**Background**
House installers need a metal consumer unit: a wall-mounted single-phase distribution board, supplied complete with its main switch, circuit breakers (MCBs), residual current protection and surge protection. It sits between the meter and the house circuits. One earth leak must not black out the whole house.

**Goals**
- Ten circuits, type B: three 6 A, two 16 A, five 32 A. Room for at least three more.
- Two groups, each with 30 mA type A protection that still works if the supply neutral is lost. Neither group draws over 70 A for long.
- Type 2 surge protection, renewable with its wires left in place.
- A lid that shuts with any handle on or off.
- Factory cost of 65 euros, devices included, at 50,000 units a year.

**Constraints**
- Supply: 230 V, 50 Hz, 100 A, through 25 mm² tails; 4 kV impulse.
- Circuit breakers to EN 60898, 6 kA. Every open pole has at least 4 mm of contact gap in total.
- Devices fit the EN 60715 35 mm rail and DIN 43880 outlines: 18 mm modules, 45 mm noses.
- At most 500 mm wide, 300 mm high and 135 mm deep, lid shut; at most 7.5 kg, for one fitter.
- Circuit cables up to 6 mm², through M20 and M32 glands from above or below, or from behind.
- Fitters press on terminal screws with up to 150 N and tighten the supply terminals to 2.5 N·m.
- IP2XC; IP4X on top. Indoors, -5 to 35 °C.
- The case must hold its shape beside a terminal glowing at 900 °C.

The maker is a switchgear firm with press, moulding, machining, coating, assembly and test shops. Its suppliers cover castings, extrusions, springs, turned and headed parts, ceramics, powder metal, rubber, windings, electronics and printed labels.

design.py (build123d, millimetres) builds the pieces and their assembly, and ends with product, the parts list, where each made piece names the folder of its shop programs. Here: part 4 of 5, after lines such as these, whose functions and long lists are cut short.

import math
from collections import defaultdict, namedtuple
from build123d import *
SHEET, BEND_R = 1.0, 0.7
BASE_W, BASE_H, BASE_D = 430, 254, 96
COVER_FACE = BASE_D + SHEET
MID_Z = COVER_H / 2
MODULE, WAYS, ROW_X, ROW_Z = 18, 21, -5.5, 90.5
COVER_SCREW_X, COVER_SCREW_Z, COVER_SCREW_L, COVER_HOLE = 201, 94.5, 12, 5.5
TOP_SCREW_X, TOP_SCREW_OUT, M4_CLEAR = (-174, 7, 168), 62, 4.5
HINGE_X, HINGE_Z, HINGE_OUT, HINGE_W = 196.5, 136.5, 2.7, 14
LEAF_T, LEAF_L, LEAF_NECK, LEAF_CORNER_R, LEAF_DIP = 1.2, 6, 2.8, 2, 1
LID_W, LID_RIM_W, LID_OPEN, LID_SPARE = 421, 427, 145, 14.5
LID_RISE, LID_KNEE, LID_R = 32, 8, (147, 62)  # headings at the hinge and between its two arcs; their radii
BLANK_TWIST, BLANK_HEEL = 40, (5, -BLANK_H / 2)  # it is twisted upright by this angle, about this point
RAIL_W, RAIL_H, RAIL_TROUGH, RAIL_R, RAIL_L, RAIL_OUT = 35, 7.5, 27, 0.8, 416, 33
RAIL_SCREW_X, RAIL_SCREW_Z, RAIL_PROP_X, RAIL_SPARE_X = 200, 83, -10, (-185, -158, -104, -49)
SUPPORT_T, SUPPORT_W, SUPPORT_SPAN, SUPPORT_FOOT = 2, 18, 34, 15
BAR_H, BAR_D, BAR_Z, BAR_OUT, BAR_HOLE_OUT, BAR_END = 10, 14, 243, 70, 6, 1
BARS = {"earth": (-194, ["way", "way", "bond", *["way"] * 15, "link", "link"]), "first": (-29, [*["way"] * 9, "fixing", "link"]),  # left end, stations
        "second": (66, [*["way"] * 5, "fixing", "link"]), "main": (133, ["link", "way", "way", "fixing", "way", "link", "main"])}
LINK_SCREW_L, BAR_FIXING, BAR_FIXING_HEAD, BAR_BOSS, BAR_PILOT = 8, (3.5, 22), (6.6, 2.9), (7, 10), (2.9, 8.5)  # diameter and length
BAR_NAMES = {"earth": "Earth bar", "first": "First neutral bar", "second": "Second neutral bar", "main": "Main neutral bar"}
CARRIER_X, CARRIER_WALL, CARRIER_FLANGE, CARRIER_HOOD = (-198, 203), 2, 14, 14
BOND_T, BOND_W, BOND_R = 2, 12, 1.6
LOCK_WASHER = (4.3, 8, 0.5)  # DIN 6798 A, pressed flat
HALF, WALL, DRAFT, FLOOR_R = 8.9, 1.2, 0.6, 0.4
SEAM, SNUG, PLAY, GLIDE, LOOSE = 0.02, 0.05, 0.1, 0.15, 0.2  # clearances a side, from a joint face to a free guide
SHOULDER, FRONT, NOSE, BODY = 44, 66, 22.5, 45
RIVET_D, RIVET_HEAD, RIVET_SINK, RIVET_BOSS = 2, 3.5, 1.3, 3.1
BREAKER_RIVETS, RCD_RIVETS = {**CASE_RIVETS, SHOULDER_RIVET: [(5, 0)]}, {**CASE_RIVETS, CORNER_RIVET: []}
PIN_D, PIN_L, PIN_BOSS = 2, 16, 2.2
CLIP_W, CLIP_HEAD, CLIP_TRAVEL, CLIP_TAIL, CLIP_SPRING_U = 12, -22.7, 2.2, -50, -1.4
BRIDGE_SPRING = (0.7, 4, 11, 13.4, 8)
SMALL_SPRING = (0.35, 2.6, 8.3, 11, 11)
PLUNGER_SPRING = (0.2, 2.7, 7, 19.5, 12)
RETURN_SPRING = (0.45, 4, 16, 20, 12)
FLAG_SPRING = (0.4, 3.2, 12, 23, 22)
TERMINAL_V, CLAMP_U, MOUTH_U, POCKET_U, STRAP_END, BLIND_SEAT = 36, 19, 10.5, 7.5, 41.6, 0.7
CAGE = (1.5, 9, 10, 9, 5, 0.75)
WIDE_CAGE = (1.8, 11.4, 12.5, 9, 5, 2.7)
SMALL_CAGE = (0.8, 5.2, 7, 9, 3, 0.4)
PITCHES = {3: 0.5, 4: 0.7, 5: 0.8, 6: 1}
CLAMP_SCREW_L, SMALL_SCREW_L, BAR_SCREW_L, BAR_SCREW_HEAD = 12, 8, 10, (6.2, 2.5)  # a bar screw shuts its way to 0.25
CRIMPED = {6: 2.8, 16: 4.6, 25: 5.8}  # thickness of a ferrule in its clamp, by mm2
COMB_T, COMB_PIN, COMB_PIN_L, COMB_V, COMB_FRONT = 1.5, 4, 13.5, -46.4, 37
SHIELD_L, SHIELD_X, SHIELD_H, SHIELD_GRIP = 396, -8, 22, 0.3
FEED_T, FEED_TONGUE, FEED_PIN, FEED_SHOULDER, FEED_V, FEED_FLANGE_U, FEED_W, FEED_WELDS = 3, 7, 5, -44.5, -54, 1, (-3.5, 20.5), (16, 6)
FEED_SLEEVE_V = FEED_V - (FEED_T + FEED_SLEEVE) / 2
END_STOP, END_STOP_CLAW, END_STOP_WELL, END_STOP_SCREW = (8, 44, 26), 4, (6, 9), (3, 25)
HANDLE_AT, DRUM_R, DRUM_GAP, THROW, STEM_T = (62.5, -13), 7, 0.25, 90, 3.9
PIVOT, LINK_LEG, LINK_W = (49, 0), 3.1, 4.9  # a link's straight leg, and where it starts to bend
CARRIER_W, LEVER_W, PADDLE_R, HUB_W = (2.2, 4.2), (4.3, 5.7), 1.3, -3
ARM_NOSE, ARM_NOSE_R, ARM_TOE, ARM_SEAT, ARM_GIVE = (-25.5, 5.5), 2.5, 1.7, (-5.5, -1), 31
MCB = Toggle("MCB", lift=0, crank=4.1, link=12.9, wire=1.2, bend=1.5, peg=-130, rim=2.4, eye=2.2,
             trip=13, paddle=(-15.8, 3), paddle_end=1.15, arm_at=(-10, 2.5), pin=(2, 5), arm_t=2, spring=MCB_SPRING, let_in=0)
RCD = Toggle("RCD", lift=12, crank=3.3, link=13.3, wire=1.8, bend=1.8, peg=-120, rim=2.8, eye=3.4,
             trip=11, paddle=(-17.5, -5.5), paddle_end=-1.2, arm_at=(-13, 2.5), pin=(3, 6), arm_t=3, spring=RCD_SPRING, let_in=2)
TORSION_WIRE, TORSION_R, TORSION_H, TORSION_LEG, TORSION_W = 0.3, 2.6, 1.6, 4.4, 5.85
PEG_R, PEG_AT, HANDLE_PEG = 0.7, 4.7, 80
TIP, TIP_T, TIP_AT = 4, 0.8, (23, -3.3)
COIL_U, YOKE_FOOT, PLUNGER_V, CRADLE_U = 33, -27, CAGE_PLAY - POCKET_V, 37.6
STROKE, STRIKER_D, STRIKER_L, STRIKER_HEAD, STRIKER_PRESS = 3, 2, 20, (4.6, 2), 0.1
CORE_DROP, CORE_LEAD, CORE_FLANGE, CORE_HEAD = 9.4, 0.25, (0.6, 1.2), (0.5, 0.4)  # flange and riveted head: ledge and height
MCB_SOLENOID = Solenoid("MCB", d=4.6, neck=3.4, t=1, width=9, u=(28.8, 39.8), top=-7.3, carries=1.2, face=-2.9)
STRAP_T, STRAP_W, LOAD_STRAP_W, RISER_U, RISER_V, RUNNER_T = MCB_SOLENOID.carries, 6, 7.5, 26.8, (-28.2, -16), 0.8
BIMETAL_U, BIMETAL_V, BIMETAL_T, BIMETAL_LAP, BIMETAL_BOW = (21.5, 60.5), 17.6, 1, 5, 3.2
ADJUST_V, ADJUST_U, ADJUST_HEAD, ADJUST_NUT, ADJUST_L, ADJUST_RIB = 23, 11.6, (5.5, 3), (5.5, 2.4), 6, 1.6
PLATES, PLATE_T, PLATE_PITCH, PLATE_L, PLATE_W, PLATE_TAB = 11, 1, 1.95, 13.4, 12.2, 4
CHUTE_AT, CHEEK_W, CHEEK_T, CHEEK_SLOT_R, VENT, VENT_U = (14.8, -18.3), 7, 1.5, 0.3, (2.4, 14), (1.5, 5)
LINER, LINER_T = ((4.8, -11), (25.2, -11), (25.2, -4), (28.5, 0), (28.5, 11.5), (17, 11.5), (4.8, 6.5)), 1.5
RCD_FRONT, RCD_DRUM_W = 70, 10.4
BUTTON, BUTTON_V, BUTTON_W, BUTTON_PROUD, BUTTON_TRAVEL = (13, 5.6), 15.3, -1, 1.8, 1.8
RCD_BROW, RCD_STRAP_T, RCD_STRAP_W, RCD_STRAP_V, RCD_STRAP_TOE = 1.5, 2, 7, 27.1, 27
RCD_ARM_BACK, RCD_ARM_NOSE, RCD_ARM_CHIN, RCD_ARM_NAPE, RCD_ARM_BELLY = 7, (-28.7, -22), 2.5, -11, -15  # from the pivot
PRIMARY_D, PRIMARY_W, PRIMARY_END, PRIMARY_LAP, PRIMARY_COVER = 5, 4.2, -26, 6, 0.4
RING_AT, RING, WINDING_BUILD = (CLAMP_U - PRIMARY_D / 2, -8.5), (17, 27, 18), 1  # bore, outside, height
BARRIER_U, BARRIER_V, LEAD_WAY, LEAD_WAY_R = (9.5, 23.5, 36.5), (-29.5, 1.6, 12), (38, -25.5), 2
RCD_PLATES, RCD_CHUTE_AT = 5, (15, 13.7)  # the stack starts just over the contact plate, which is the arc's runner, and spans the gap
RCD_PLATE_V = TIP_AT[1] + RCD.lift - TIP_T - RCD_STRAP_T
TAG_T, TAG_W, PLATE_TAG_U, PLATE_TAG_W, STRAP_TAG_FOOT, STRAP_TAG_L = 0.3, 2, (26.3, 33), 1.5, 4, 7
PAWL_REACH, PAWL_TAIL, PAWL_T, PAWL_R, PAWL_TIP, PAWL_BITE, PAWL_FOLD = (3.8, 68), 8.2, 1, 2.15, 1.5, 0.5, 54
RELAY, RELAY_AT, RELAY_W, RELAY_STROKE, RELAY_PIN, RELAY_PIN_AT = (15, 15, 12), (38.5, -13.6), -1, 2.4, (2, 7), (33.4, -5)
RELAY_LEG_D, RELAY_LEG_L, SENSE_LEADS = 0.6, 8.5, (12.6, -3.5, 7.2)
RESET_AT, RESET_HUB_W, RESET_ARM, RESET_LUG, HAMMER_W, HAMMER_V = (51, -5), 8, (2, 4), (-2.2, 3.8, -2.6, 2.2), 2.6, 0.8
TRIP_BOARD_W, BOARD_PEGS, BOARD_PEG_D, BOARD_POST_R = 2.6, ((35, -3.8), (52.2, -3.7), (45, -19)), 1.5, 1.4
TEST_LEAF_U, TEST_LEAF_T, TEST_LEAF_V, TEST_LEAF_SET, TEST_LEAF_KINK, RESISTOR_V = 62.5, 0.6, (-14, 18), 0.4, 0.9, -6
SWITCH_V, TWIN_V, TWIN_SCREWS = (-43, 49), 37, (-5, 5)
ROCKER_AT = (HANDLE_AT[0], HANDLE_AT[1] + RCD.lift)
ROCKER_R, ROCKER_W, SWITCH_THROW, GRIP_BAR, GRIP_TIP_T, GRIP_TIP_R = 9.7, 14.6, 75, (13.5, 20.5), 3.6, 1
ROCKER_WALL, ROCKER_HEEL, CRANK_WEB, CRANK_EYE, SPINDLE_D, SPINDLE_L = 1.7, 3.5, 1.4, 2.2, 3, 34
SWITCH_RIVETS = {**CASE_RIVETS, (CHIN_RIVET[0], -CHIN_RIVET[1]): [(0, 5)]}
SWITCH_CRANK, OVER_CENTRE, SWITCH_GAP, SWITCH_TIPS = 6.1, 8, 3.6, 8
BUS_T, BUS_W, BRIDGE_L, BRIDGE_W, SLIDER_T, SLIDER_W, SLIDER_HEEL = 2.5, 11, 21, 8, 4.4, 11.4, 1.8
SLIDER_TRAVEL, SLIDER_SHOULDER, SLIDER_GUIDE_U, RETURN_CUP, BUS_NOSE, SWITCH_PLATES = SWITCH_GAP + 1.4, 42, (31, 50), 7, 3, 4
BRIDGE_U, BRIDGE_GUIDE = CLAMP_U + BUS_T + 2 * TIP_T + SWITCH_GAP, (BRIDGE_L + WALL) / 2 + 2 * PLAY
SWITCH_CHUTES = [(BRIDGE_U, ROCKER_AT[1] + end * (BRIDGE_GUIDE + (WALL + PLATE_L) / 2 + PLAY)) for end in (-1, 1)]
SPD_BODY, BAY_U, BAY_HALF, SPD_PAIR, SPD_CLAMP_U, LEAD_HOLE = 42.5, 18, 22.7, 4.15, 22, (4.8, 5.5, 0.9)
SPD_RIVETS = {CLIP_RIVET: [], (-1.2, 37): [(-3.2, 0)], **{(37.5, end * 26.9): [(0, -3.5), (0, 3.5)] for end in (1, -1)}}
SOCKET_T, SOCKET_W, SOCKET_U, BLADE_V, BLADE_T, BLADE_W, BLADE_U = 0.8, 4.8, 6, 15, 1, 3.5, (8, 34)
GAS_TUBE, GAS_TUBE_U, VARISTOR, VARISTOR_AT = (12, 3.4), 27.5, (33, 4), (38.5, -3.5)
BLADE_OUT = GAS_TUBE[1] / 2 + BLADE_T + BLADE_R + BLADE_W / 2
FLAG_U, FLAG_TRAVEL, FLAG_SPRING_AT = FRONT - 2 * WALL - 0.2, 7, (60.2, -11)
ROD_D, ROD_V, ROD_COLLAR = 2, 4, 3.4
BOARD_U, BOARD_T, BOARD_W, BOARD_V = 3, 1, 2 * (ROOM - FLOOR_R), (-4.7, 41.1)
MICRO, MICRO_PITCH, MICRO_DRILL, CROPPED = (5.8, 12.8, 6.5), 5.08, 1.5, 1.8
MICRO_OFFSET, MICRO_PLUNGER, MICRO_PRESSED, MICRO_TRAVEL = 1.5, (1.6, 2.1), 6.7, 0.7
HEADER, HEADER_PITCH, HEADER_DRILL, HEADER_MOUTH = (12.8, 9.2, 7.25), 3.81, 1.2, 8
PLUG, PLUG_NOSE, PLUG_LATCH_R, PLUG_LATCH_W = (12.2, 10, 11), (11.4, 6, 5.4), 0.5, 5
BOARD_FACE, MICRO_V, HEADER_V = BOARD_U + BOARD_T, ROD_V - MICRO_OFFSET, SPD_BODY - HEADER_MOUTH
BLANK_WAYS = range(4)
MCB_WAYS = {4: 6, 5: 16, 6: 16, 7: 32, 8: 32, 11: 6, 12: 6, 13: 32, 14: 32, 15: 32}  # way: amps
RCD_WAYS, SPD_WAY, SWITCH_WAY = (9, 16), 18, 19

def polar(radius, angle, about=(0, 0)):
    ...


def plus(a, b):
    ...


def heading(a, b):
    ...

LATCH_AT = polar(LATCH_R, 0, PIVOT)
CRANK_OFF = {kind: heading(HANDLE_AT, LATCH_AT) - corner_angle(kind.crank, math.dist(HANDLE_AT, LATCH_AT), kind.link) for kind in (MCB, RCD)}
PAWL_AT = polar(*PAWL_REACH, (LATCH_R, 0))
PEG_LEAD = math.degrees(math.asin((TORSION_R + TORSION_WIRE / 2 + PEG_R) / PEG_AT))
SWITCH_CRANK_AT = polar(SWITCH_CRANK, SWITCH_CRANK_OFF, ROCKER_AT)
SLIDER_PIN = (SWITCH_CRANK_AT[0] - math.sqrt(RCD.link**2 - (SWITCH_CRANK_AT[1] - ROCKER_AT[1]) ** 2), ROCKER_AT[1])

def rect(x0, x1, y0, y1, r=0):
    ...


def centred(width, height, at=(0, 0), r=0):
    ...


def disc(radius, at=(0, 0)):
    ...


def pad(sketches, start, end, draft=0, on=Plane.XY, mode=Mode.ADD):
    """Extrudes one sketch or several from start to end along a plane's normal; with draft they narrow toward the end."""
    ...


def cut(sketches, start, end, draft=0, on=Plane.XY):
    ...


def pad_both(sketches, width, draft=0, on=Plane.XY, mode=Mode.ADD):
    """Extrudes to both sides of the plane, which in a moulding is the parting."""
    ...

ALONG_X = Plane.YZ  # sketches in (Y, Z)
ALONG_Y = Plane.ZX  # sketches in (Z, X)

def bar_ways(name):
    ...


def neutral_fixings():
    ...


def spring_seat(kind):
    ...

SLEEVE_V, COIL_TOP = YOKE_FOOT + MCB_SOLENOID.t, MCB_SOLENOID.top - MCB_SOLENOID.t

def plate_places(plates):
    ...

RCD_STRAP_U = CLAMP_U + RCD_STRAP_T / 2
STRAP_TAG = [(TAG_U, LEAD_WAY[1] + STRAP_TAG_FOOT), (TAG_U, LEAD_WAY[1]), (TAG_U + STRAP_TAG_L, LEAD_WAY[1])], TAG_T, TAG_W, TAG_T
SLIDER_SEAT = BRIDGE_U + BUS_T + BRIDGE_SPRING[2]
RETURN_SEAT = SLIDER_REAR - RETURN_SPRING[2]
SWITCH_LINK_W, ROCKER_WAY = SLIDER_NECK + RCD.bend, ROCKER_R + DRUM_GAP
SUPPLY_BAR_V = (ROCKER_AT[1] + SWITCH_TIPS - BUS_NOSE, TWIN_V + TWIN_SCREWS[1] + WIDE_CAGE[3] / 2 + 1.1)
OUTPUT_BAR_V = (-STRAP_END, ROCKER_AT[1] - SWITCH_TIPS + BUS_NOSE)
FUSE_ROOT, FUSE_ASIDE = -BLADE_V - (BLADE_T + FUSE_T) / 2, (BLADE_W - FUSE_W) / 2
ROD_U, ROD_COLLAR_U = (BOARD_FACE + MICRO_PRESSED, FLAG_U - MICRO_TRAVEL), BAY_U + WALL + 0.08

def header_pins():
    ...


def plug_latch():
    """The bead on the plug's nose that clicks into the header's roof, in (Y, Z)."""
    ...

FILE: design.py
def make_signal_header():
    """Stands on the board, Z = 0, with its pins on the X axis and its mouth toward +Y."""
    wide, deep, high = HEADER
    with BuildPart() as header:
        pad(rect(-wide / 2, wide / 2, HEADER_MOUTH - deep, HEADER_MOUTH), 0, high)
        cut(centred(PLUG_NOSE[2], PLUG_NOSE[0], (high / 2, 0)), HEADER_MOUTH - PLUG_NOSE[1], HEADER_MOUTH, on=ALONG_Y)
        pad_both(plug_latch(), PLUG_LATCH_W, on=ALONG_X, mode=Mode.SUBTRACT)
        pad([centred(0.8, 0.8, (high / 2, x)) for x, _ in header_pins()], 0, HEADER_MOUTH - 1.5, on=ALONG_Y)
        pad([centred(0.8, 0.8, at) for at in header_pins()], 0, -CROPPED)
    return header.part


def make_signal_plug():
    """Drawn in its header. The alarm wires enter from above, and the screws face the front."""
    wide, long, high = PLUG
    end, middle = HEADER_MOUTH + long, HEADER_MOUTH + long / 2
    with BuildPart() as plug:
        pad(rect(-wide / 2, wide / 2, HEADER_MOUTH, end), 0, high)
        chamfer(plug.edges().filter_by(Axis.X).group_by(Axis.Z)[-1], 1.5)
        pad(centred(PLUG_NOSE[2], PLUG_NOSE[0], (HEADER[2] / 2, 0)), HEADER_MOUTH - PLUG_NOSE[1], HEADER_MOUTH, on=ALONG_Y)
        pad_both(plug_latch(), PLUG_LATCH_W, on=ALONG_X)
        for x, _ in header_pins():
            cut(centred(0.8, 0.8, (HEADER[2] / 2, x)), 0, HEADER_MOUTH - 1, on=ALONG_Y)
            cut(centred(3, 2.6, (HEADER[2] / 2, x), 0.4), end - 6, end, on=ALONG_Y)
            cut(disc(1.45, (x, middle)), high - 1, high)
            cut(centred(0.5, 2.6, (x, middle)), high - 1.7, high)
    return plug.part


# ---------------------------------------------------------------- Fitting
# Each fit_ function places one unit's copies, and notes its bodies, joints, joins and steps of assembly.
PLACES, BODIES = defaultdict(list), {"enclosure": []}
JOINS, JOINTS, STOPS, LOOPS, FOLLOWERS, SPRINGS, BRAIDS, BENDS = [], [], [], [], [], [], [], []
LEFT, RIGHT, OUT, IN, UP, DOWN = [-1, 0, 0], [1, 0, 0], [0, -1, 0], [0, 1, 0], [0, 0, 1], [0, 0, -1]
Z_ALONG_U, Z_ALONG_V, OVER = Rot(0, 90, 0), Rot(-90, 0, 0), Rot(180, 0, 0)
COVER_LIFT, UNSCREWED = 60, dict.fromkeys(("left cover screw", "right cover screw"), round(360 * COVER_SCREW_L / PITCHES[5]))


def put(piece, place, body="enclosure"):
    PLACES[piece].append(place)
    copy = f"{piece}-{len(PLACES[piece])}"
    BODIES.setdefault(body, []).append(copy)
    return copy


def on_wall(x, z, out):
    return Pos(x, -out, z) * Rot(90, 0, 0)


def way_x(way):
    return ROW_X + (way - (WAYS - 1) / 2) * MODULE

def step(copies, way=None, travel=30, **more):
    return {"put": [copies] if isinstance(copies, str) else copies, **({"from": way, "travel": travel} if way else {}), **more}


def group(name, steps, way=None, travel=30, **more):
    return [{"group": name, "steps": steps}, step("@" + name, way, travel, **more)]


def together(groups, way, travel=30):
    """Groups that reach into each other, and are laid in with one move."""
    return [*({"group": name, "steps": steps} for name, steps in groups.items()), step(["@" + name for name in groups], way, travel)]


def join(kind, first, *others):
    JOINS.extend([first, other, kind] for other in others)


def stop(joint, at, *between):
    STOPS.append({"joint": joint, "at": at, "between": list(between)})


class Pole:
    """One pole on the rail: places copies and joints by the device coordinates u, v and w."""

    def __init__(self, name, x):
        self.name, self.x = name, x
        self.frame = Location(Plane((x, -RAIL_OUT, ROW_Z), x_dir=OUT, z_dir=LEFT))

    def body(self, name):
        return f"{self.name} {name}" if name else "enclosure"

    def spot(self, at, w=0):
        return [round(self.x - w, 3), round(-RAIL_OUT - at[0], 3), round(ROW_Z + at[1], 3)]

    def put(self, piece, at=(0, 0), w=0, turn=Rot(), body="enclosure"):
        return put(piece, self.frame * Pos(*at, w) * turn, body)

    def hinge(self, name, at, on="enclosure", w=0, **more):
        JOINTS.append({"name": self.body(name), "type": "hinge", "on": on, "moves": self.body(name), "at": self.spot(at, w), "axis": LEFT, **more})
        return self.body(name)

    def slide(self, name, at, way, travel, on="enclosure", **more):
        JOINTS.append({"name": self.body(name), "type": "slide", "on": on, "moves": self.body(name),
                       "at": self.spot(at), "axis": way, "range": [0, travel], **more})
        return self.body(name)

    def spring(self, piece, sizes, at, angle, first, second):
        copy = self.put(piece, at, 0, Rot(0, 0, angle) * Z_ALONG_U, first)
        SPRINGS.append({"copy": copy, "from": [first, self.spot(at)], "to": [second, self.spot(polar(sizes[2], angle, at))]})
        return copy

    def torsion_spring(self, at, w, peg, clockwise, against, body):
        turn, lead = peg + PEG_LEAD, math.degrees(math.atan2(TORSION_R, TORSION_LEG))
        reach = math.hypot(TORSION_R, TORSION_LEG)
        copy = self.put("Torsion spring", at, w, Rot(0, 0, turn), body)
        SPRINGS.append({"copy": copy, "from": [clockwise, self.spot(polar(reach, turn - lead, at), w + TORSION_WIRE / 2)],
                        "to": [against, self.spot(polar(reach, turn + 90 + lead, at), w + TORSION_H - TORSION_WIRE / 2)]})
        return copy

    def terminal(self, v, strap_t, grips=None, piece="Cage", sizes=CAGE, w=0, u=CLAMP_U):
        """A cage drawn up on a conductor of that thickness, or left open for the installer, and its screw."""
        opening = sizes[2] - strap_t - 0.75 * sizes[5] if grips is None else grips
        screw, length = ("Clamp screw", CLAMP_SCREW_L) if sizes[4] == 5 else ("Small clamp screw", SMALL_SCREW_L)
        return self.put(piece, (u - opening, v), w), self.put(screw, (u + strap_t + length, v), w, Z_ALONG_U)

    def pin(self, at):
        return self.put("Pivot pin", at, -PIN_L / 2)

    def rivets(self, places, poles=1):
        return [self.put("Case rivet" if poles == 1 else "Long rivet", at, HALF - RIVET_SINK) for at in places]

    def rail_clip(self, case):
        body = self.slide("clip", (-3, CLIP_HEAD), DOWN, CLIP_TRAVEL)
        clip = self.put("Rail clip", body=body)
        stop(body, 0, clip, case)
        stop(body, CLIP_TRAVEL, clip, case)
        return [step(clip, LEFT), step(self.spring("Small spring", SMALL_SPRING,
                                                   (CLIP_SPRING_U, CLIP_HEAD - SMALL_SPRING[2]), 90, "enclosure", body), LEFT)]

    def chute(self, at, plates, cheek, turn=0, name="chute"):
        """A stack of plates between two cheeks, and the steps that build it."""
        cheeks = [self.put(cheek, at, w, Rot(0, 0, turn)) for w in (-PLATE_W / 2 - CHEEK_T, PLATE_W / 2)]
        stack = [self.put("Arc plate", polar(along, turn, at), 0, Rot(0, 0, turn) * Z_ALONG_U) for along in plate_places(plates)]
        return {self.body(name): [step(cheeks[0]), step(stack, LEFT), step(cheeks[1], LEFT)]}

    def contact_arm(self, kind, carried, carrier, hand=1):
        at = plus(plus(PIVOT, (0, kind.lift)), kind.arm_at)
        body = self.hinge("contact", at, carried, range=[-ARM_GIVE, 0])
        arm = self.put(f"{kind.name} arm", at, body=body)
        pin = self.put(f"{kind.name} arm pin", at, hand * (CARRIER_W[1] - PLAY - kind.pin[1] / 2) - kind.pin[1] / 2, body=carried)
        join("press", pin, carrier)
        stop(body, 0, arm, carrier)
        return body, arm, pin, self.spring(f"{kind.name} spring", kind.spring, spring_seat(kind), 90, "enclosure", body)

    def solenoid(self, sizes, case):
        """Yoke, core and striker, and the steps that put in what moves."""
        face = sizes.face - CORE_DROP
        frame, core = self.put(f"{sizes.name} yoke"), self.put(f"{sizes.name} core", (COIL_U, face), 0, Z_ALONG_V)
        thrown = self.slide("plunger", (COIL_U, (PLUNGER_V + face) / 2), UP, STROKE, after={self.body("handle"): THROW})
        iron = self.put(f"{sizes.name} plunger", (COIL_U, PLUNGER_V), 0, Z_ALONG_V, thrown)
        striker = self.put("Striker", (COIL_U, sizes.face), 0, Z_ALONG_V, thrown)
        bias = self.spring("Plunger spring", PLUNGER_SPRING, (COIL_U, face), -90, "enclosure", thrown)
        stop(thrown, 0, iron, case)
        stop(thrown, STROKE, iron, core)
        join("press", striker, iron)
        return frame, core, striker, [step(striker, UP), step(bias, DOWN), step(iron, DOWN)]

    def braid(self, piece, contact, arm, fixed, body="enclosure"):
        """Resistance-brazed to the silvered arm and welded to a fixed conductor; its loop unrolls as the arm closes."""
        braid = self.put(piece, body=body)
        join("solder", braid, arm)  # resistance-brazed
        join("weld", braid, fixed)
        BRAIDS.append([braid, body, contact])
        return braid

    def toggle(self, kind, case):
        """Handle, link, carrier and trip lever, and the steps that lay in all but the carrier."""
        at, pivot, latch = (plus(point, (0, kind.lift)) for point in (HANDLE_AT, PIVOT, LATCH_AT))
        crank = polar(kind.crank, CRANK_OFF[kind], at)
        turned = self.hinge("handle", at, range=[0, THROW], **({"after": {self.body("pawl"): 0}} if kind is RCD else {}))
        linked = self.hinge("link", crank, turned, 3)
        carried = self.hinge("carrier", pivot)
        tripped = self.hinge("trip", pivot, carried, LEVER_W[0], range=[-kind.trip, 0])
        LOOPS.append({"between": [linked, carried if kind is MCB else self.body("pawl")], "at": self.spot(latch, 3 if kind is MCB else LINK_W), "axis": LEFT})
        handle = self.put(f"{kind.name} handle", at, body=turned)
        staple = self.put("Link" if kind is MCB else "Heavy link", crank, LINK_W + kind.bend, Rot(0, 0, heading(crank, latch)), linked)
        carrier = self.put(f"{kind.name} carrier", pivot, body=carried)
        lever = self.put(f"{kind.name} trip lever", pivot, body=tripped)
        for end in (0, THROW):
            stop(turned, end, handle, case)
        for end in (-kind.trip, 0):
            stop(tripped, end, lever, carrier)
        back = self.torsion_spring(at, -TORSION_W - TORSION_H, HANDLE_PEG, turned, "enclosure", "enclosure")
        reset = self.torsion_spring(pivot, TORSION_W, kind.peg, carried, tripped, carried)
        return carried, carrier, lever, [step(copy, LEFT) for copy in (self.pin(pivot), self.pin(at), back, handle, lever, reset, staple)]


def threaded_on(terminal, way):
    return [step(terminal[0], way), step(terminal[1], OUT)]


def fit_mcb(name, x, amps):
    p = Pole(name, x)
    case, cover = p.put("MCB case"), p.put("MCB cover")
    tip = p.put("Contact tip", plus(TIP_AT, (0, -TIP_T)), 0, Z_ALONG_V)
    carried, carrier, lever, toggle = p.toggle(MCB, case)
    contact, arm, arm_pin, spring = p.contact_arm(MCB, carried, carrier)

    # Magnetic release: lower terminal, coil, yoke, horn and fixed tip
    line, horn = p.put("Line strap"), p.put("Contact horn")
    coil = p.put(f"Coil B{amps}", (COIL_U, COIL_TOP), 0, Z_ALONG_V)
    sleeve = p.put("Coil sleeve", (COIL_U, SLEEVE_V), 0, Z_ALONG_V)
    frame, core, striker, armature = p.solenoid(MCB_SOLENOID, case)
    FOLLOWERS.append({"joint": contact, "between": [arm, tip, striker], "toward": 1})
    join("weld", coil, line)
    join("solder", frame, coil, horn)  # resistance-brazed
    join("solder", tip, horn)  # resistance-brazed
    join("stake", core, horn)  # with the yoke's fork between them
    magnetic = [step(coil), step(line, IN), step(sleeve, UP), step(core, UP), step(frame, OUT),
                *group(p.body("fixed contact"), [step(horn), step(tip, UP)], UP), *armature,
                *threaded_on(p.terminal(-TERMINAL_V, STRAP_T, COMB_T), DOWN)]

    # Thermal release: contact arm, braid, bimetal and upper terminal
    warmed = p.hinge("bimetal", (BIMETAL_U[0] + BIMETAL_LAP, BIMETAL_V - BIMETAL_T / 2),
                     range=[-BIMETAL_BOW, 0], holds_by="load", after={p.body("handle"): THROW})
    load, bimetal, runner = p.put("Load strap"), p.put("Bimetal B32" if amps == 32 else "Bimetal", body=warmed), p.put("Arc runner")
    JOINTS[-1]["flexes"] = bimetal  # heat bows it along its length, not about its root
    FOLLOWERS.append({"joint": p.body("trip"), "between": [lever, striker, bimetal], "toward": 1})
    join("solder", load, bimetal, runner)  # resistance-brazed with silver foil
    if amps == 6:
        wrap, heater = p.put("Heater wrap", body=warmed), p.put("Heater", body=warmed)
        join("weld", heater, bimetal)
        join("glue", wrap, bimetal)  # silicone varnish
        welded = [step(heater, OUT, 35), step(p.braid("Light braid", contact, arm, heater, warmed), DOWN), step(arm, DOWN), step(wrap, OUT)]
    else:
        welded = [step(p.braid("Heavy braid" if amps == 32 else "MCB braid", contact, arm, bimetal, warmed), DOWN), step(arm, DOWN)]
    nut = p.put("Calibration nut", (CLAMP_U - RUNNER_T - ADJUST_NUT[1], ADJUST_V), 0, Z_ALONG_U * Rot(0, 0, 30))
    screw = p.put("Calibration screw", (ADJUST_U, ADJUST_V), 0, Rot(0, -90, 0))
    join("weld", nut, runner)  # a resistance weld, before plating
    join("glue", screw, nut)  # locking lacquer
    thermal = [*group(p.body("runner"), [step(runner), step(nut, IN)]), step(load, OUT), step(bimetal, DOWN), *welded, step(screw, IN, ADJUST_L),
               *threaded_on(p.terminal(TERMINAL_V, STRAP_T), UP),
               *group(p.body("arm carrier"), [step(carrier), step(arm_pin, LEFT)], LEFT), step(spring, DOWN)]
    liners = [p.put("Arc liner", w=w) for w in (-STRAP_W / 2 - LINER_T, STRAP_W / 2)]
    return [step(case), step(liners[0], LEFT), *together(p.chute(CHUTE_AT, PLATES, "Chute cheek") | {p.body("magnetic"): magnetic}, LEFT),
            *group(p.body("thermal"), thermal, LEFT), step(liners[1], LEFT), *toggle,
            *p.rail_clip(case), step(cover, LEFT), step(p.rivets(BREAKER_RIVETS), LEFT)]


def fit_rcd(name, x):
    middle, neutral, live = Pole(name, x), Pole(name, x + HALF), Pole(name + " live", x - HALF)
    right, frame, left = neutral.put("RCD right shell"), middle.put("RCD frame"), live.put("RCD left shell")
    carried, carrier, lever, toggle = neutral.toggle(RCD, frame)
    pivot, on = plus(PIVOT, (0, RCD.lift)), {neutral.body("handle"): THROW}
    crossbar = live.put("Crossbar carrier", pivot, body=carried)

    # Latch: the link's leg lies in the pawl's eye, and the pawl's tail on the trip lever
    folded = neutral.hinge("pawl", plus(pivot, PAWL_AT), carried, LEVER_W[0] + PAWL_T / 2,
                           range=[-PAWL_FOLD, 0], after={**on, neutral.body("relay"): RELAY_STROKE})
    pawl = neutral.put("Latch pawl", pivot, LEVER_W[0], body=folded)
    stud = neutral.put("Pawl stud", plus(pivot, PAWL_AT), LEVER_W[0] + PAWL_T + PLAY, body=carried)
    JOINTS[-1]["holds_by"] = [pawl, lever]
    join("press", stud, carrier)

    # Both poles run once through the ring core
    core, winding = (middle.put(piece, RING_AT, 0, Z_ALONG_V) for piece in ("Ring core", "Sense winding"))
    join("glue", winding, core, right)  # varnish, and a dab in its saddle
    sensor, moving, tags = [step(core), step(winding, in_place="wound")], [], []
    for p, side, holder in ((neutral, -1, carrier), (live, 1, crossbar)):
        rod = middle.put("Primary", (RING_AT[0], PRIMARY_END), side * PRIMARY_W, Z_ALONG_V)
        plate = middle.put("RCD contact plate", (0, RCD_PLATE_V + RCD_STRAP_T / 2), 0,
                           Location(Plane((0, 0, 0), x_dir=(0, 0, side), z_dir=(0, side, 0))))
        strap = middle.put("RCD load strap", (RCD_STRAP_U, 0), 0, Rot(0, -90 * side, 0))
        tip = p.put("Contact tip", plus(TIP_AT, (0, RCD.lift - TIP_T)), 0, Z_ALONG_V)
        join("weld", rod, plate, strap)  # resistance welds
        join("solder", tip, plate)  # resistance-brazed
        tags.append(p.put("Strap tag") if p is neutral else p.put("Plate tag", w=PLATE_TAG_W))
        join("weld", tags[-1], strap if p is neutral else plate)  # a resistance weld
        primary = [step(plate), step(tip, UP), *([step(tags[-1], DOWN)] if p is live else []), step(rod, DOWN)]
        sensor += [*group(p.body("primary"), primary, UP, 50), step(strap, OUT), *([step(tags[-1], OUT)] if p is neutral else [])]
        contact, arm, pin, spring = p.contact_arm(RCD, carried, holder, -side)
        nose = p.put("Moving tip", plus(PIVOT, (sum(RCD_ARM_NOSE) / 2, RCD.lift + RCD_ARM_CHIN)), body=contact)
        join("solder", nose, arm)  # resistance-brazed
        FOLLOWERS.append({"joint": contact, "between": [nose, tip], "toward": 1})
        line, latch = p.put("RCD line strap"), [step(copy, LEFT) for copy in (pawl, stud) if p is neutral]
        steps = [step(line), step(p.braid("RCD braid", contact, arm, line), DOWN), step(arm, DOWN), step(nose, DOWN),
                 *threaded_on(p.terminal(TERMINAL_V, RCD_STRAP_T, CRIMPED[16]), UP),
                 *group(p.body("arm carrier"), [step(holder), step(pin, [side, 0, 0]), *latch], [side, 0, 0]), step(spring, DOWN)]
        moving.append(together(p.chute(RCD_CHUTE_AT, RCD_PLATES, "RCD chute cheek", -90) | {p.body("moving contact"): steps}, LEFT, 40))
    sensor += [step(middle.put("RCD barrier"), UP, 45), *threaded_on(neutral.terminal(-TERMINAL_V, RCD_STRAP_T, CRIMPED[16]), DOWN)]
    cage_, screws = live.terminal(-TERMINAL_V, RCD_STRAP_T, COMB_T)

    # Release: the relay's pin lifts the rocker against the trip lever; the opening carrier presses the rocker's leaf, and so pushes the pin home
    thrown = neutral.slide("relay", RELAY_PIN_AT, UP, RELAY_STROKE, after=on)
    relay, relay_pin = neutral.put("Trip relay", w=RELAY_W), neutral.put("Relay pin", RELAY_PIN_AT, RELAY_W, Z_ALONG_V, thrown)
    JOINTS[-1].update(at=neutral.spot(RELAY_PIN_AT, RELAY_W), holds_by=[relay, relay_pin])
    rocked = neutral.hinge("rocker", RESET_AT, w=RELAY_W, range=[-RCD.trip, 0])
    rocker, reset = (neutral.put(piece, RESET_AT, RELAY_W, body=rocked) for piece in ("Reset rocker", "Reset leaf"))
    board = middle.put("Trip board", w=TRIP_BOARD_W)
    join("overmould", rocker, reset)
    join("solder", relay, board)
    BENDS.append([reset, carrier])
    FOLLOWERS.extend([{"joint": rocked, "between": [rocker, relay_pin], "toward": 1},
                      {"joint": neutral.body("trip"), "between": [lever, rocker, pawl], "toward": 1}])
    release = [step([relay, relay_pin], LEFT), step(neutral.pin(RESET_AT), LEFT), *group(name + " rocker", [step(reset), step(rocker, DOWN)], LEFT)]

    # Test circuit
    pressed = middle.body("test")
    JOINTS.append({"name": pressed, "type": "slide", "on": "enclosure", "moves": pressed,
                   "at": live.spot((RCD_FRONT, BUTTON_V), BUTTON_W), "axis": IN, "range": [0, BUTTON_TRAVEL]})
    button = live.put("Test button", (TEST_LEAF_U, BUTTON_V), BUTTON_W, Z_ALONG_U, pressed)
    leaf, resistor = live.put("Test leaf"), live.put("Test resistor")
    BENDS.append([leaf, button])
    join("solder", resistor, tags[1])
    for end in (0, BUTTON_TRAVEL):
        stop(pressed, end, button, frame)
    return [step(right), *release, *moving[0], *toggle, *group(name + " sensor", sensor, LEFT, 40), *neutral.rail_clip(right), step(frame, LEFT, 45),
            *group(live.body("terminal"), [step(cage_), step(screws, OUT)], DOWN), *moving[1], step(live.pin(pivot), LEFT),
            step(board, LEFT), step(resistor, LEFT), *group(name + " button", [step(leaf), step(button, OUT)], LEFT), *live.rail_clip(frame),
            step(left, LEFT), step(live.rivets(RCD_RIVETS, 2), LEFT, 45)]


def fit_main_switch(x):
    middle, loaded, turned = Pole("", x), [], "main switch"
    JOINTS.append({"name": turned, "type": "hinge", "on": "enclosure", "moves": turned,
                   "at": middle.spot(ROCKER_AT), "axis": LEFT, "range": [0, SWITCH_THROW]})
    v = ROCKER_AT[1]
    neutral, live = Pole("switch neutral", x + HALF), Pole("switch live", x - HALF)
    right, frame, left = neutral.put("Switch case"), middle.put("Switch frame"), live.put("Switch cover")
    handle = middle.put("Switch handle", ROCKER_AT, 0, Rot(0, 0, -SWITCH_THROW / 2), turned)
    spindle = middle.put("Handle spindle", ROCKER_AT, -SPINDLE_L / 2)
    for p, side, case, below in ((neutral, -1, right, CRIMPED[25]), (live, 1, frame, FEED_T)):
        linked = p.hinge("link", SWITCH_CRANK_AT, turned)
        pushed = p.slide("slider", SLIDER_PIN, IN, SLIDER_TRAVEL)
        bridged = p.slide("bridge", (BRIDGE_U, v), OUT, 2, pushed)
        LOOPS.append({"between": [linked, pushed], "at": p.spot(SLIDER_PIN), "axis": LEFT})
        staple = p.put("Heavy link", SWITCH_CRANK_AT, side * SWITCH_LINK_W,
                       Rot(0, 0, heading(SWITCH_CRANK_AT, SLIDER_PIN)) * (OVER if side < 0 else Rot()), linked)
        slider = p.put("Slider", (0, v), 0, Z_ALONG_V, pushed)
        bridge = p.put("Contact bridge", (BRIDGE_U, v), 0, Z_ALONG_U, bridged)
        moving = [p.put("Contact tip", (BRIDGE_U - TIP_T, v + end * SWITCH_TIPS), 0, Z_ALONG_U, bridged) for end in (1, -1)]
        fixed = [p.put("Contact tip", (CLAMP_U + BUS_T, v + end * SWITCH_TIPS), 0, Z_ALONG_U) for end in (1, -1)]
        supply, output = (p.put(piece, (CLAMP_U, sum(span) / 2), 0, Z_ALONG_U)
                          for piece, span in (("Supply bar", SUPPLY_BAR_V), ("Output bar", OUTPUT_BAR_V)))
        presses = p.spring("Bridge spring", BRIDGE_SPRING, (SLIDER_SEAT, v), 180, pushed, bridged)  # 14 N on each contact
        opens = p.spring("Return spring", RETURN_SPRING, (RETURN_SEAT, v), 0, "enclosure", pushed)
        lower, upper = (p.chute(at, SWITCH_PLATES, "Switch chute cheek", turn, name)
                        for at, turn, name in zip(SWITCH_CHUTES, (0, 180), ("lower chute", "upper chute")))
        # The tips are resistance-brazed
        join("solder", bridge, *moving)
        join("solder", supply, fixed[0])
        join("solder", output, fixed[1])
        stop(bridged, 0, bridge, slider)
        FOLLOWERS.append({"joint": bridged, "between": [moving[0], fixed[0]], "toward": -1})
        twins = [fitted for shift in TWIN_SCREWS for fitted in threaded_on(p.terminal(TWIN_V + shift, BUS_T, None, "Wide cage", WIDE_CAGE), UP)]
        steps = [*group(p.body("supply"), [step(supply), step(fixed[0], OUT), *twins], LEFT),
                 *group(p.body("output"), [step(output), step(fixed[1], OUT),
                                           *threaded_on(p.terminal(-TERMINAL_V, BUS_T, below, "Wide cage", WIDE_CAGE), DOWN)], LEFT),
                 *group(p.body("moving contact"), [step(bridge), step(moving, IN), step(slider, path=[[0, 1, 0], [0, 0, 25]]),
                                                   step(presses, UP), step(staple, [-side, 0, 0])], LEFT),
                 *together(lower | upper, LEFT), step(opens, LEFT), *p.rail_clip(case)]
        loaded.append(steps)
    for end in (0, SWITCH_THROW):
        stop(turned, end, handle, frame)
    return [step(right), *loaded[0], *group("switch frame", [step(frame), step(handle, OUT), step(spindle, LEFT, 45)], LEFT, 45), *loaded[1],
            step(left, LEFT), step(live.rivets(SWITCH_RIVETS, 2), LEFT, 45)]


def fit_spd(x):
    p = Pole("SPD", x)
    base, cover, barrier = p.put("SPD base"), p.put("SPD base cover"), p.put("SPD barrier")
    sockets = {"earth": p.put("Upper socket", w=-SPD_PAIR), "neutral": p.put("Upper socket", w=SPD_PAIR), "live": p.put("Lower socket", turn=OVER)}
    terminals = {name: p.terminal(TERMINAL_V, SOCKET_T, CRIMPED[6], "Small cage", SMALL_CAGE, side * SPD_PAIR, SPD_CLAMP_U)
                 for name, side in (("earth", -1), ("neutral", 1))}
    terminals["live"] = p.terminal(-TERMINAL_V, SOCKET_T, FEED_T)
    laid = {name: group(p.body(name), [step(socket), *threaded_on(terminals[name], DOWN if name == "live" else UP)], LEFT)
            for name, socket in sockets.items()}

    pulled = p.slide("cartridge", (SHOULDER, 0), OUT, 55, comes_out=True, after={**UNSCREWED, "cover": COVER_LIFT})
    case, lid, varistor = (p.put(piece, body=pulled) for piece in ("Cartridge case", "Cartridge cover", "Varistor"))
    leaf = p.put("Disconnector", w=FUSE_ASIDE, body=pulled)
    neutral, earth, live = (p.put("SPD blade", (0, v), w, turn, pulled)
                            for v, w, turn in ((BLADE_V, BLADE_OUT, Rot()), (BLADE_V, -BLADE_OUT, OVER), (-BLADE_V, 0, Rot())))
    JOINTS[-1]["holds_by"] = [sockets["live"], live]
    tube = p.put("Gas tube", (GAS_TUBE_U, BLADE_V), body=pulled)
    join("solder", tube, neutral, earth)
    join("solder", varistor, neutral, leaf)
    join("solder", leaf, live)  # melts 80 K above the tin-bismuth on the varistor
    join("weld", case, lid)  # ultrasonic
    arresters = [step(live), step(leaf, DOWN), step(varistor, UP, 45), step(neutral, UP), step(tube, RIGHT), step(earth, RIGHT)]

    # An overheated varistor melts its solder: the spring drops the flag, the rod comes off the cam and the microswitch changes over
    dropped = p.slide("flag", (FLAG_U, 0), DOWN, FLAG_TRAVEL, pulled, holds_by="load")  # the soldered disconnector holds it
    freed = p.slide("rod", (SHOULDER, ROD_V), OUT, MICRO_TRAVEL, pulled)
    signalled = p.slide("signal", (ROD_U[0], ROD_V), OUT, MICRO_TRAVEL)
    flag, rod = p.put("Status flag", body=dropped), p.put("Signal rod", (0, ROD_V), body=freed)
    spring = p.spring("Flag spring", FLAG_SPRING, plus(FLAG_SPRING_AT, (0, FLAG_SPRING[2])), -90, pulled, dropped)
    board, switch = p.put("Signal board", (BOARD_U, 0), 0, Z_ALONG_U), p.put("Microswitch", (BOARD_FACE, MICRO_V), 0, Z_ALONG_U)
    plunger = p.put("Microswitch plunger", (ROD_U[0], ROD_V), 0, Z_ALONG_U, signalled)
    header, plug = (p.put(piece, (BOARD_FACE, HEADER_V), 0, Z_ALONG_U) for piece in ("Signal header", "Signal plug"))
    join("solder", board, switch, header)
    BENDS.append([leaf, flag])
    for end in (0, FLAG_TRAVEL):
        stop(dropped, end, flag, case)
    FOLLOWERS.extend([{"joint": freed, "between": [rod, flag], "toward": 1}, {"joint": signalled, "between": [plunger, rod], "toward": 1}])
    signal = group("SPD board", [step(board), step([switch, plunger], OUT), step([header, plug], OUT)], LEFT)
    cartridge = [step(case), step(rod, LEFT), *group("SPD arresters", arresters, LEFT), step(flag, LEFT), step(spring, LEFT), step(lid, LEFT)]
    return [step(base), *signal, *laid["earth"], *laid["live"], step(barrier, LEFT), *laid["neutral"], *p.rail_clip(base),
            step(cover, LEFT), step(p.rivets(SPD_RIVETS), LEFT), *group("SPD plug", cartridge, OUT, 45)]


def fit_rail():
    rail = put("DIN rail", on_wall(0, ROW_Z, RAIL_OUT))
    units = {SWITCH_WAY: ("Main switch", fit_main_switch(way_x(SWITCH_WAY + 0.5))), SPD_WAY: ("SPD", fit_spd(way_x(SPD_WAY)))}
    units |= {way: (f"MCB {n}", fit_mcb(f"MCB {n}", way_x(way), amps)) for n, (way, amps) in enumerate(MCB_WAYS.items(), 1)}
    units |= {way: (f"RCD {n}", fit_rcd(f"RCD {n}", way_x(way + 0.5))) for n, way in enumerate(RCD_WAYS, 1)}
    ends = [way_x(way) + side * (HALF + END_STOP[0] / 2) for way, side in ((WAYS - 1, 1), (min(MCB_WAYS), -1))]
    first, last = ([step(Pole("", x).put("End stop"), LEFT, x + RAIL_L / 2 + MODULE),
                    step(put("End stop screw", on_wall(x, ROW_Z, RAIL_OUT - RAIL_H + SHEET + END_STOP_SCREW[1])), OUT)] for x in ends)
    steps = [step(rail), *first]
    for way in sorted(units, reverse=True):
        steps += group(*units[way], LEFT, way_x(way) + RAIL_L / 2 + 2 * MODULE)
    return steps + last


def fit_feed():
    """Both live feeds are welded on at the bench and shrouded; the bar then goes into the box with them."""
    p = Pole("", way_x(SWITCH_WAY))
    bar, shroud = p.put("Feed busbar"), p.put("Feed shroud")
    sleeves = [p.put("Feed sleeve", (FEED_FLANGE_U, FEED_SLEEVE_V), w, Z_ALONG_U) for w in FEED_WELDS]
    join("weld", bar, *sleeves)  # resistance welds
    join("snap", shroud, bar)
    return [step(bar), step(sleeves, DOWN), step(shroud, DOWN)]


def bar_screw(x, d, thread, filled):
    """Run half way into an empty hole, or down on a ferrule."""
    piece, length = ("Terminal screw", BAR_SCREW_L) if thread == 4 else ("Link screw", LINK_SCREW_L)
    return put(piece, on_wall(x, BAR_Z, BAR_OUT + BAR_HOLE_OUT - d / 2 + length + max(filled, d / 2 - 0.5)))


def fit_terminal_bars():
    carrier = put("Bar carrier", on_wall(0, BAR_Z, BAR_OUT))
    filled = {end[:2]: CRIMPED[size] for _, size, _, _, *ends in LINKS.values() for end in ends[:2] if end[0] in BARS}
    bars, screws = [], []
    for name, (left, _) in BARS.items():
        bars.append(put(BAR_NAMES[name], on_wall(left, BAR_Z, BAR_OUT)))
        screws += [bar_screw(left + x, d, thread, filled.get((name, k), 0)) for k, (x, d, thread) in enumerate(bar_ways(name))]
    screws += [put("Bar fixing screw", on_wall(x, BAR_Z, BAR_OUT + BAR_D)) for x in neutral_fixings()]
    JOINS.extend([bar, carrier, "snap"] for bar in bars)
    strap = put("Bonding strap", on_wall(TOP_SCREW_X[0], BAR_Z, BAR_OUT))
    bond = put("Bonding screw", on_wall(TOP_SCREW_X[0], BAR_Z, BAR_OUT + BAR_D))
    top = MID_Z + BASE_H / 2
    fixings = [put("Top screw", Pos(x, -TOP_SCREW_OUT, top)) for x in TOP_SCREW_X]
    washer = put("Lock washer", Pos(TOP_SCREW_X[0], -TOP_SCREW_OUT, top - SHEET - BOND_T) * OVER)
    nuts = [put("Fixing nut", Pos(x, -TOP_SCREW_OUT, top - SHEET - grip) * OVER)
            for x, grip in zip(TOP_SCREW_X, (BOND_T + LOCK_WASHER[2], CARRIER_WALL, CARRIER_WALL))]
    bolted = [step(put(piece, on_wall(TOP_SCREW_X[0], BAR_Z, BAR_OUT - BOND_T - behind) * OVER), IN)
              for piece, behind in (("Lock washer", 0), ("Fixing nut", LOCK_WASHER[2]))]
    from_behind = [[0, 25, 0], [0, 0, -60], [0, -80, 0]]
    return [*group("terminal bars", [step(carrier), step(bars, OUT), step(screws, OUT), step(strap, IN), step(bond, OUT), *bolted], OUT, 60),
            step(washer, path=from_behind), step(nuts, path=from_behind), step(fixings, UP)]


def fit_blank(x, cover):
    """Offered up aslant, hooked over the window's lower edge and twisted upright."""
    blank = put("Blank", on_wall(x, ROW_Z, COVER_FACE), "cover")
    join("clamp", blank, cover)
    twist = {"at": [x + BLANK_HEEL[0], -COVER_FACE, ROW_Z + BLANK_HEEL[1]], "axis": IN, "angle": BLANK_TWIST}
    sunk = polar(math.hypot(*BLANK_HEEL), heading(BLANK_HEEL, (0, 0)) - BLANK_TWIST, BLANK_HEEL)[1]
    return step(blank, turn=twist, path=[[0, 0, round(-sunk, 1)], [0, -30, 0]])


def fit_cover(base):
    # The cover is earthed by its two screws, whose seats are masked in coating; the lid by its hinges. Neither carries anything live.
    cover = put("Cover", on_wall(0, MID_Z, COVER_FACE), "cover")
    axis = (0, -COVER_FACE - HINGE_OUT, HINGE_Z)
    opened = Location(Plane(axis, x_dir=DOWN, z_dir=LEFT)) * Rot(0, 0, LID_OPEN)
    lid = put("Lid", opened, "lid")
    brackets, leaves, pins = [], [], []
    for side in (-1, 1):
        brackets.append(put("Hinge bracket", on_wall(side * HINGE_X, HINGE_Z, COVER_FACE + HINGE_OUT), "cover"))
        leaves.append(put("Hinge leaf", opened * Pos(0, 0, -side * HINGE_X) * Rot(0, 0, LID_RISE - LEAF_DIP), "lid"))
        pins.append(put("Hinge pin", Pos(*axis) * Pos(side * HINGE_X - HINGE_W / 2, 0, 0) * Rot(0, 90, 0), "cover"))
        join("press", pins[-1], brackets[-1])
    join("weld", cover, *brackets)  # spot welds
    join("weld", lid, *leaves)  # projection welds
    JOINTS.append({"name": "cover", "type": "slide", "on": "enclosure", "moves": "cover", "at": [0, -COVER_FACE, MID_Z],
                   "axis": OUT, "range": [0, COVER_LIFT], "comes_out": True, "after": UNSCREWED})
    stop("cover", 0, cover, base)
    JOINTS.append({"name": "lid", "type": "hinge", "on": "cover", "moves": "lid", "at": list(axis),
                   "axis": LEFT, "range": [-LID_OPEN, LID_SPARE], "holds_by": "posed"})
    stop("lid", -LID_OPEN, lid, cover)
    stop("lid", LID_SPARE, lid, cover)
    blanks = [fit_blank(way_x(way), cover) for way in BLANK_WAYS]
    screws = []
    for x, (name, turns) in zip((-COVER_SCREW_X, COVER_SCREW_X), UNSCREWED.items()):
        screws.append(put("Cover screw", on_wall(x, COVER_SCREW_Z, COVER_FACE) * Rot(0, 0, 45), name))
        JOINTS.append({"name": name, "type": "screw", "on": "enclosure", "moves": name, "at": [x, -COVER_FACE, COVER_SCREW_Z],
                       "axis": OUT, "pitch": PITCHES[5], "range": [0, turns], "comes_out": True})
    steps = [step(cover), step(brackets, IN), *group("lid", [step(lid), step(leaves, OUT)], OUT), step(pins[0], LEFT), step(pins[1], RIGHT), *blanks]
    return [*group("cover", steps, OUT, 60), step(screws, OUT)]

def fit_unit():
    base = put("Base", on_wall(0, MID_Z, 0))
    ends, seat = (-RAIL_SCREW_X, RAIL_SCREW_X), RAIL_OUT - RAIL_H
    supports = [put("Rail support", on_wall(x, ROW_Z, SHEET)) for x in (*ends, RAIL_PROP_X)]  # the middle one only takes a screwdriver's thrust
    rail_nuts = [put("Rail nut", on_wall(x, RAIL_SCREW_Z, seat - SUPPORT_T) * OVER) for x in ends]
    nuts = [put("Clinch nut", on_wall(side * COVER_SCREW_X, COVER_SCREW_Z, BASE_D - SHEET) * OVER) for side in (-1, 1)]
    join("weld", base, *supports)  # spot welds
    for nut, sheet in zip(nuts + rail_nuts, (base, base, *supports)):
        join("press", nut, sheet)  # clinched: the sheet flows into a groove in its shank
    loaded = fit_rail()
    combs = [Pole("", way_x(way)).put(piece) for way, piece in zip(RCD_WAYS, ("Long comb busbar", "Comb busbar"))]
    caps = [Pole("", way_x(way)).put("Pin cap", (CLAMP_U - COMB_T / 2, 0)) for way in BLANK_WAYS]
    JOINS.extend([cap, combs[0], "press"] for cap in caps)
    washers = [put("Lock washer", on_wall(x, RAIL_SCREW_Z, seat + SHEET)) for x in ends]  # they bite through the coat, and earth the rail
    screws = [put("Rail screw", on_wall(x, RAIL_SCREW_Z, seat + SHEET + LOCK_WASHER[2])) for x in ends]
    past_tab, from_below = [[0, -15, 0], [0, 0, 40], [0, -80, 0]], [[0, 0, -COMB_PIN_L], [0, -70, 0]]
    shield = Pole("", SHIELD_X).put("Busbar shield")
    join("clamp", shield, *combs)
    return [step(base), *group("supports", [step(supports), step(rail_nuts, IN)], path=[[0, -3, 0], [0, 0, 60], [0, -110, 0]]),
            step(nuts, path=[[0, 6, 0], [0, 0, 30], [0, -30, 0]]),
            *group("loaded rail", loaded, path=[[0, -2, 0], [0, 0, 45], [0, -90, 0]]), step(washers, path=past_tab), step(screws, path=past_tab),
            *group("live feed", fit_feed(), path=from_below), *fit_terminal_bars(),
            *group("first comb", [step(combs[0]), step(caps, UP)], path=from_below), step(combs[1], path=from_below),
            step(shield, OUT, 60), *fit_cover(base)]


# ---------------------------------------------------------------- Wiring
# Supply: meter tails, 230 V 50 Hz 100 A, into the main switch's twin terminals; the installer fits them and the outgoing circuits.
# Live: main switch, feed busbar, two feeds, RCDs (80 A each, sharing the 100 A), combs, MCBs; the feed busbar's pin serves the SPD.
# Neutral: main switch, main neutral bar, two feeds, RCDs, each group's own bar. Earth: earth bar, bonding strap, base; SPD by its lead.
# A link: net, mm2, colour, amps, both ends, and the points along which it is preformed.
# An end is a bar and its hole, the feed busbar and its sleeve, or else a way, the offset from its middle, the side (1 above, -1 below)
# and the mouth's distance from the rail's middle.
def rcd_end(n, pole, side):
    return RCD_WAYS[n] + 0.5, {"L": -HALF, "N": HALF}[pole], side, BODY - 2


def feed_turn(weld, radius=20):
    """A quarter circle from the feed busbar's flange up to the room behind the rail."""
    x, y, z = Pole("", way_x(SWITCH_WAY)).spot((FEED_FLANGE_U - 5, FEED_SLEEVE_V), FEED_WELDS[weld])
    return [[round(v, 1) for v in (x, *polar(radius, angle, (y, z + radius)))] for angle in (-60, -30, 0)]


def u_turn(front, rear, z=35):
    """A half circle close under the devices, which passes between the bottom knockouts or in front of them."""
    radius, way = math.dist(front, rear) / 2, heading(front, rear)
    return [[round(v, 1) for v in (*polar(along, way, front), height)]
            for along, height in (polar(radius, angle, (radius, z)) for angle in range(195, 360, 30))]


LINKS = {
    "Main neutral link": ("N", 25, "silicone blue", 100, (SWITCH_WAY + 0.5, HALF, -1, -SWITCH_V[0]), ("main", 5),
                          [*u_turn((174.4, -49), (204, -73)), (203, -74, 60), (198, -75, 100), (193, -75, 150), (193, -76, 200)]),
    "First live feed": ("L", 16, "silicone brown", 80, ("feed", 0), rcd_end(0, "L", 1),
                        [*feed_turn(0), (138, -10, 105), (118, -9, 152), (60, -9, 172), (0, -20, 184), (-21, -44, 168)]),
    "Second live feed": ("L", 16, "silicone brown", 80, ("feed", 1), rcd_end(-1, "L", 1),
                         [*feed_turn(1), (151, -10, 110), (148, -11, 160), (127, -22, 184), (106, -42, 168)]),
    "First neutral feed": ("N", 16, "silicone blue", 80, ("main", 0), rcd_end(0, "N", 1),
                           [(135, -79, 210), (108, -83, 197), (60, -72, 190), (10, -58, 180), (-5, -51, 160)]),
    "Second neutral feed": ("N", 16, "silicone blue", 80, ("main", 4), rcd_end(-1, "N", 1),
                            [(178, -73, 204), (160, -69, 186), (136, -63, 179), (122, -52, 160)]),
    "First group neutral": ("N1", 16, "silicone blue", 80, rcd_end(0, "N", -1), ("first", 9),
                            [*u_turn((-5.6, -49.7), (15, -22)), (17, -18, 62), (24, -14, 100), (36, -28, 160), (47, -54, 200)]),
    "Second group neutral": ("N2", 16, "silicone blue", 80, rcd_end(-1, "N", -1), ("second", 5),
                             [*u_turn((120.4, -49.7), (104, -19.5)), (101, -17, 60), (90, -15, 100), (80, -28, 165), (98, -50, 200), (114, -70, 216)]),
    "SPD neutral lead": ("N", 6, "flex blue", 0, (SPD_WAY, -SPD_PAIR, 1, SPD_BODY), ("main", 1), [(134, -52, 160), (139, -51, 185), (148, -68, 215)]),
    "SPD earth lead": ("PE", 6, "flex green-yellow", 0, (SPD_WAY, SPD_PAIR, 1, SPD_BODY), ("earth", 16),
                       [(142, -59, 152), (132, -76, 164), (80, -84, 170), (-15, -82, 196), (-63, -76, 216)]),
}
FREE_LENGTHS = {"Main neutral link": 267, "First live feed": 324, "Second live feed": 234, "First neutral feed": 202, "Second neutral feed": 127,
                "First group neutral": 281, "Second group neutral": 288, "SPD neutral lead": 103, "SPD earth lead": 258,
                "sense leads": 13, "test lead": 55}  # the last two inside each RCD


def nearest(pieces, point):
    found = [(math.dist(tuple(place.position), point), f"{piece}-{k}") for piece in pieces for k, place in enumerate(PLACES[piece], 1)]
    return min(found)[1]


def link_end(end, size):
    if end[0] in BARS:
        name, (x, d, _) = end[0], bar_ways(end[0])[end[1]]
        return {"on": BAR_NAMES[name] + "-1", "by": "ferrule",
                "at": [BARS[name][0] + x, (d - CRIMPED[size]) / 2 - BAR_OUT - BAR_HOLE_OUT, BAR_Z - BAR_H / 2], "out": DOWN}
    if end[0] == "feed":
        at = Pole("", way_x(SWITCH_WAY)).spot((FEED_FLANGE_U, FEED_SLEEVE_V), FEED_WELDS[end[1]])
        return {"on": f"Feed sleeve-{end[1] + 1}", "by": "weld", "at": at, "out": IN}
    way, offset, side, reach = end
    at = Pole("", way_x(way) + offset).spot(((SPD_CLAMP_U if way == SPD_WAY else CLAMP_U) - CRIMPED[size] / 2, side * reach))
    return {"on": nearest(("Cage", "Wide cage", "Small cage"), at), "by": "ferrule", "at": at, "out": [0, 0, side]}


def harnesses():
    found = [{"name": name, "after": "Feed sleeve-1" if first[0] == "feed" else "Fixing nut-1",
              "ends": {"a": link_end(first, size), "b": {**link_end(second, size), "after": "Fixing nut-1"}},
              "runs": [{"via": ["a", FREE_LENGTHS[name], *map(list, points), "b"], "dressed": True}],
              "wires": [[net, "a.1", "b.1", f"{size} mm2 {colour}", amps]]}
             for name, (net, size, colour, amps, first, second, points) in LINKS.items()]
    for n, way in enumerate(RCD_WAYS, 1):
        spot = Pole("", way_x(way + 0.5)).spot
        ring = {"on": f"Sense winding-{n}", "by": "lead", "out": OUT, "row": DOWN, "pitch": 1.5, "at": spot(plus(RING_AT, SENSE_LEADS), SENSE_LEADS[2])}
        pads = {"board": f"Trip board-{n}", "ref": "J1", "out": LEFT}
        tag = {"on": f"Strap tag-{n}", "by": "solder", "at": spot(STRAP_TAG[0][-1], -HALF), "out": OUT}
        leaf = {"on": f"Test leaf-{n}", "by": "solder", "at": spot((TEST_LEAF_U - TEST_LEAF_T, TEST_LEAF_V[0] + 6.5), HALF + 1.5), "out": IN,
                "after": f"@RCD {n} button"}
        through = [spot(LEAD_WAY, -3), spot(LEAD_WAY, 3), spot((42, -18), 10), spot((50, -11), 12)]
        leads = {"sense leads": ("button", ring, pads, [], [["SA", "a.1", "b.1", "AWG30 PTFE red", 0.01], ["SB", "a.2", "b.2", "AWG30 PTFE black", 0.01]]),
                 "test lead": ("sensor", tag, leaf, through, [[f"N{n}", "a.1", "b.1", "AWG30 PTFE blue", 0.07]])}
        found += [{"name": f"RCD {n} {name}", "after": f"@RCD {n} {after}", "ends": {"a": a, "b": b},
                   "runs": [["a", FREE_LENGTHS[name], *points, "b"]], "wires": wires} for name, (after, a, b, points, wires) in leads.items()]
    return found


def made(folder, material, finish, **more):
    return {"folder": folder, "material": material, "finish": finish, **more}


def copper_braid(mm2, grams):
    return {"bought": f"flat bare copper braid {mm2:g} mm2 of 0.05 strands, DIN 46444, cut to length, ends compacted",
            "finish": "copper", "material": "copper wire webbing", "grams": grams}


def knurled_pin(d, length, grams):
    return {"bought": f"knurled pin {d}x{length}, straight knurl over half its length", "finish": "steel", "material": "mild steel S235", "grams": grams}


def copies(piece, shape):
    return [shape.moved(place) for place in PLACES[piece]]


if __name__ == "__main__":
    order = fit_unit()
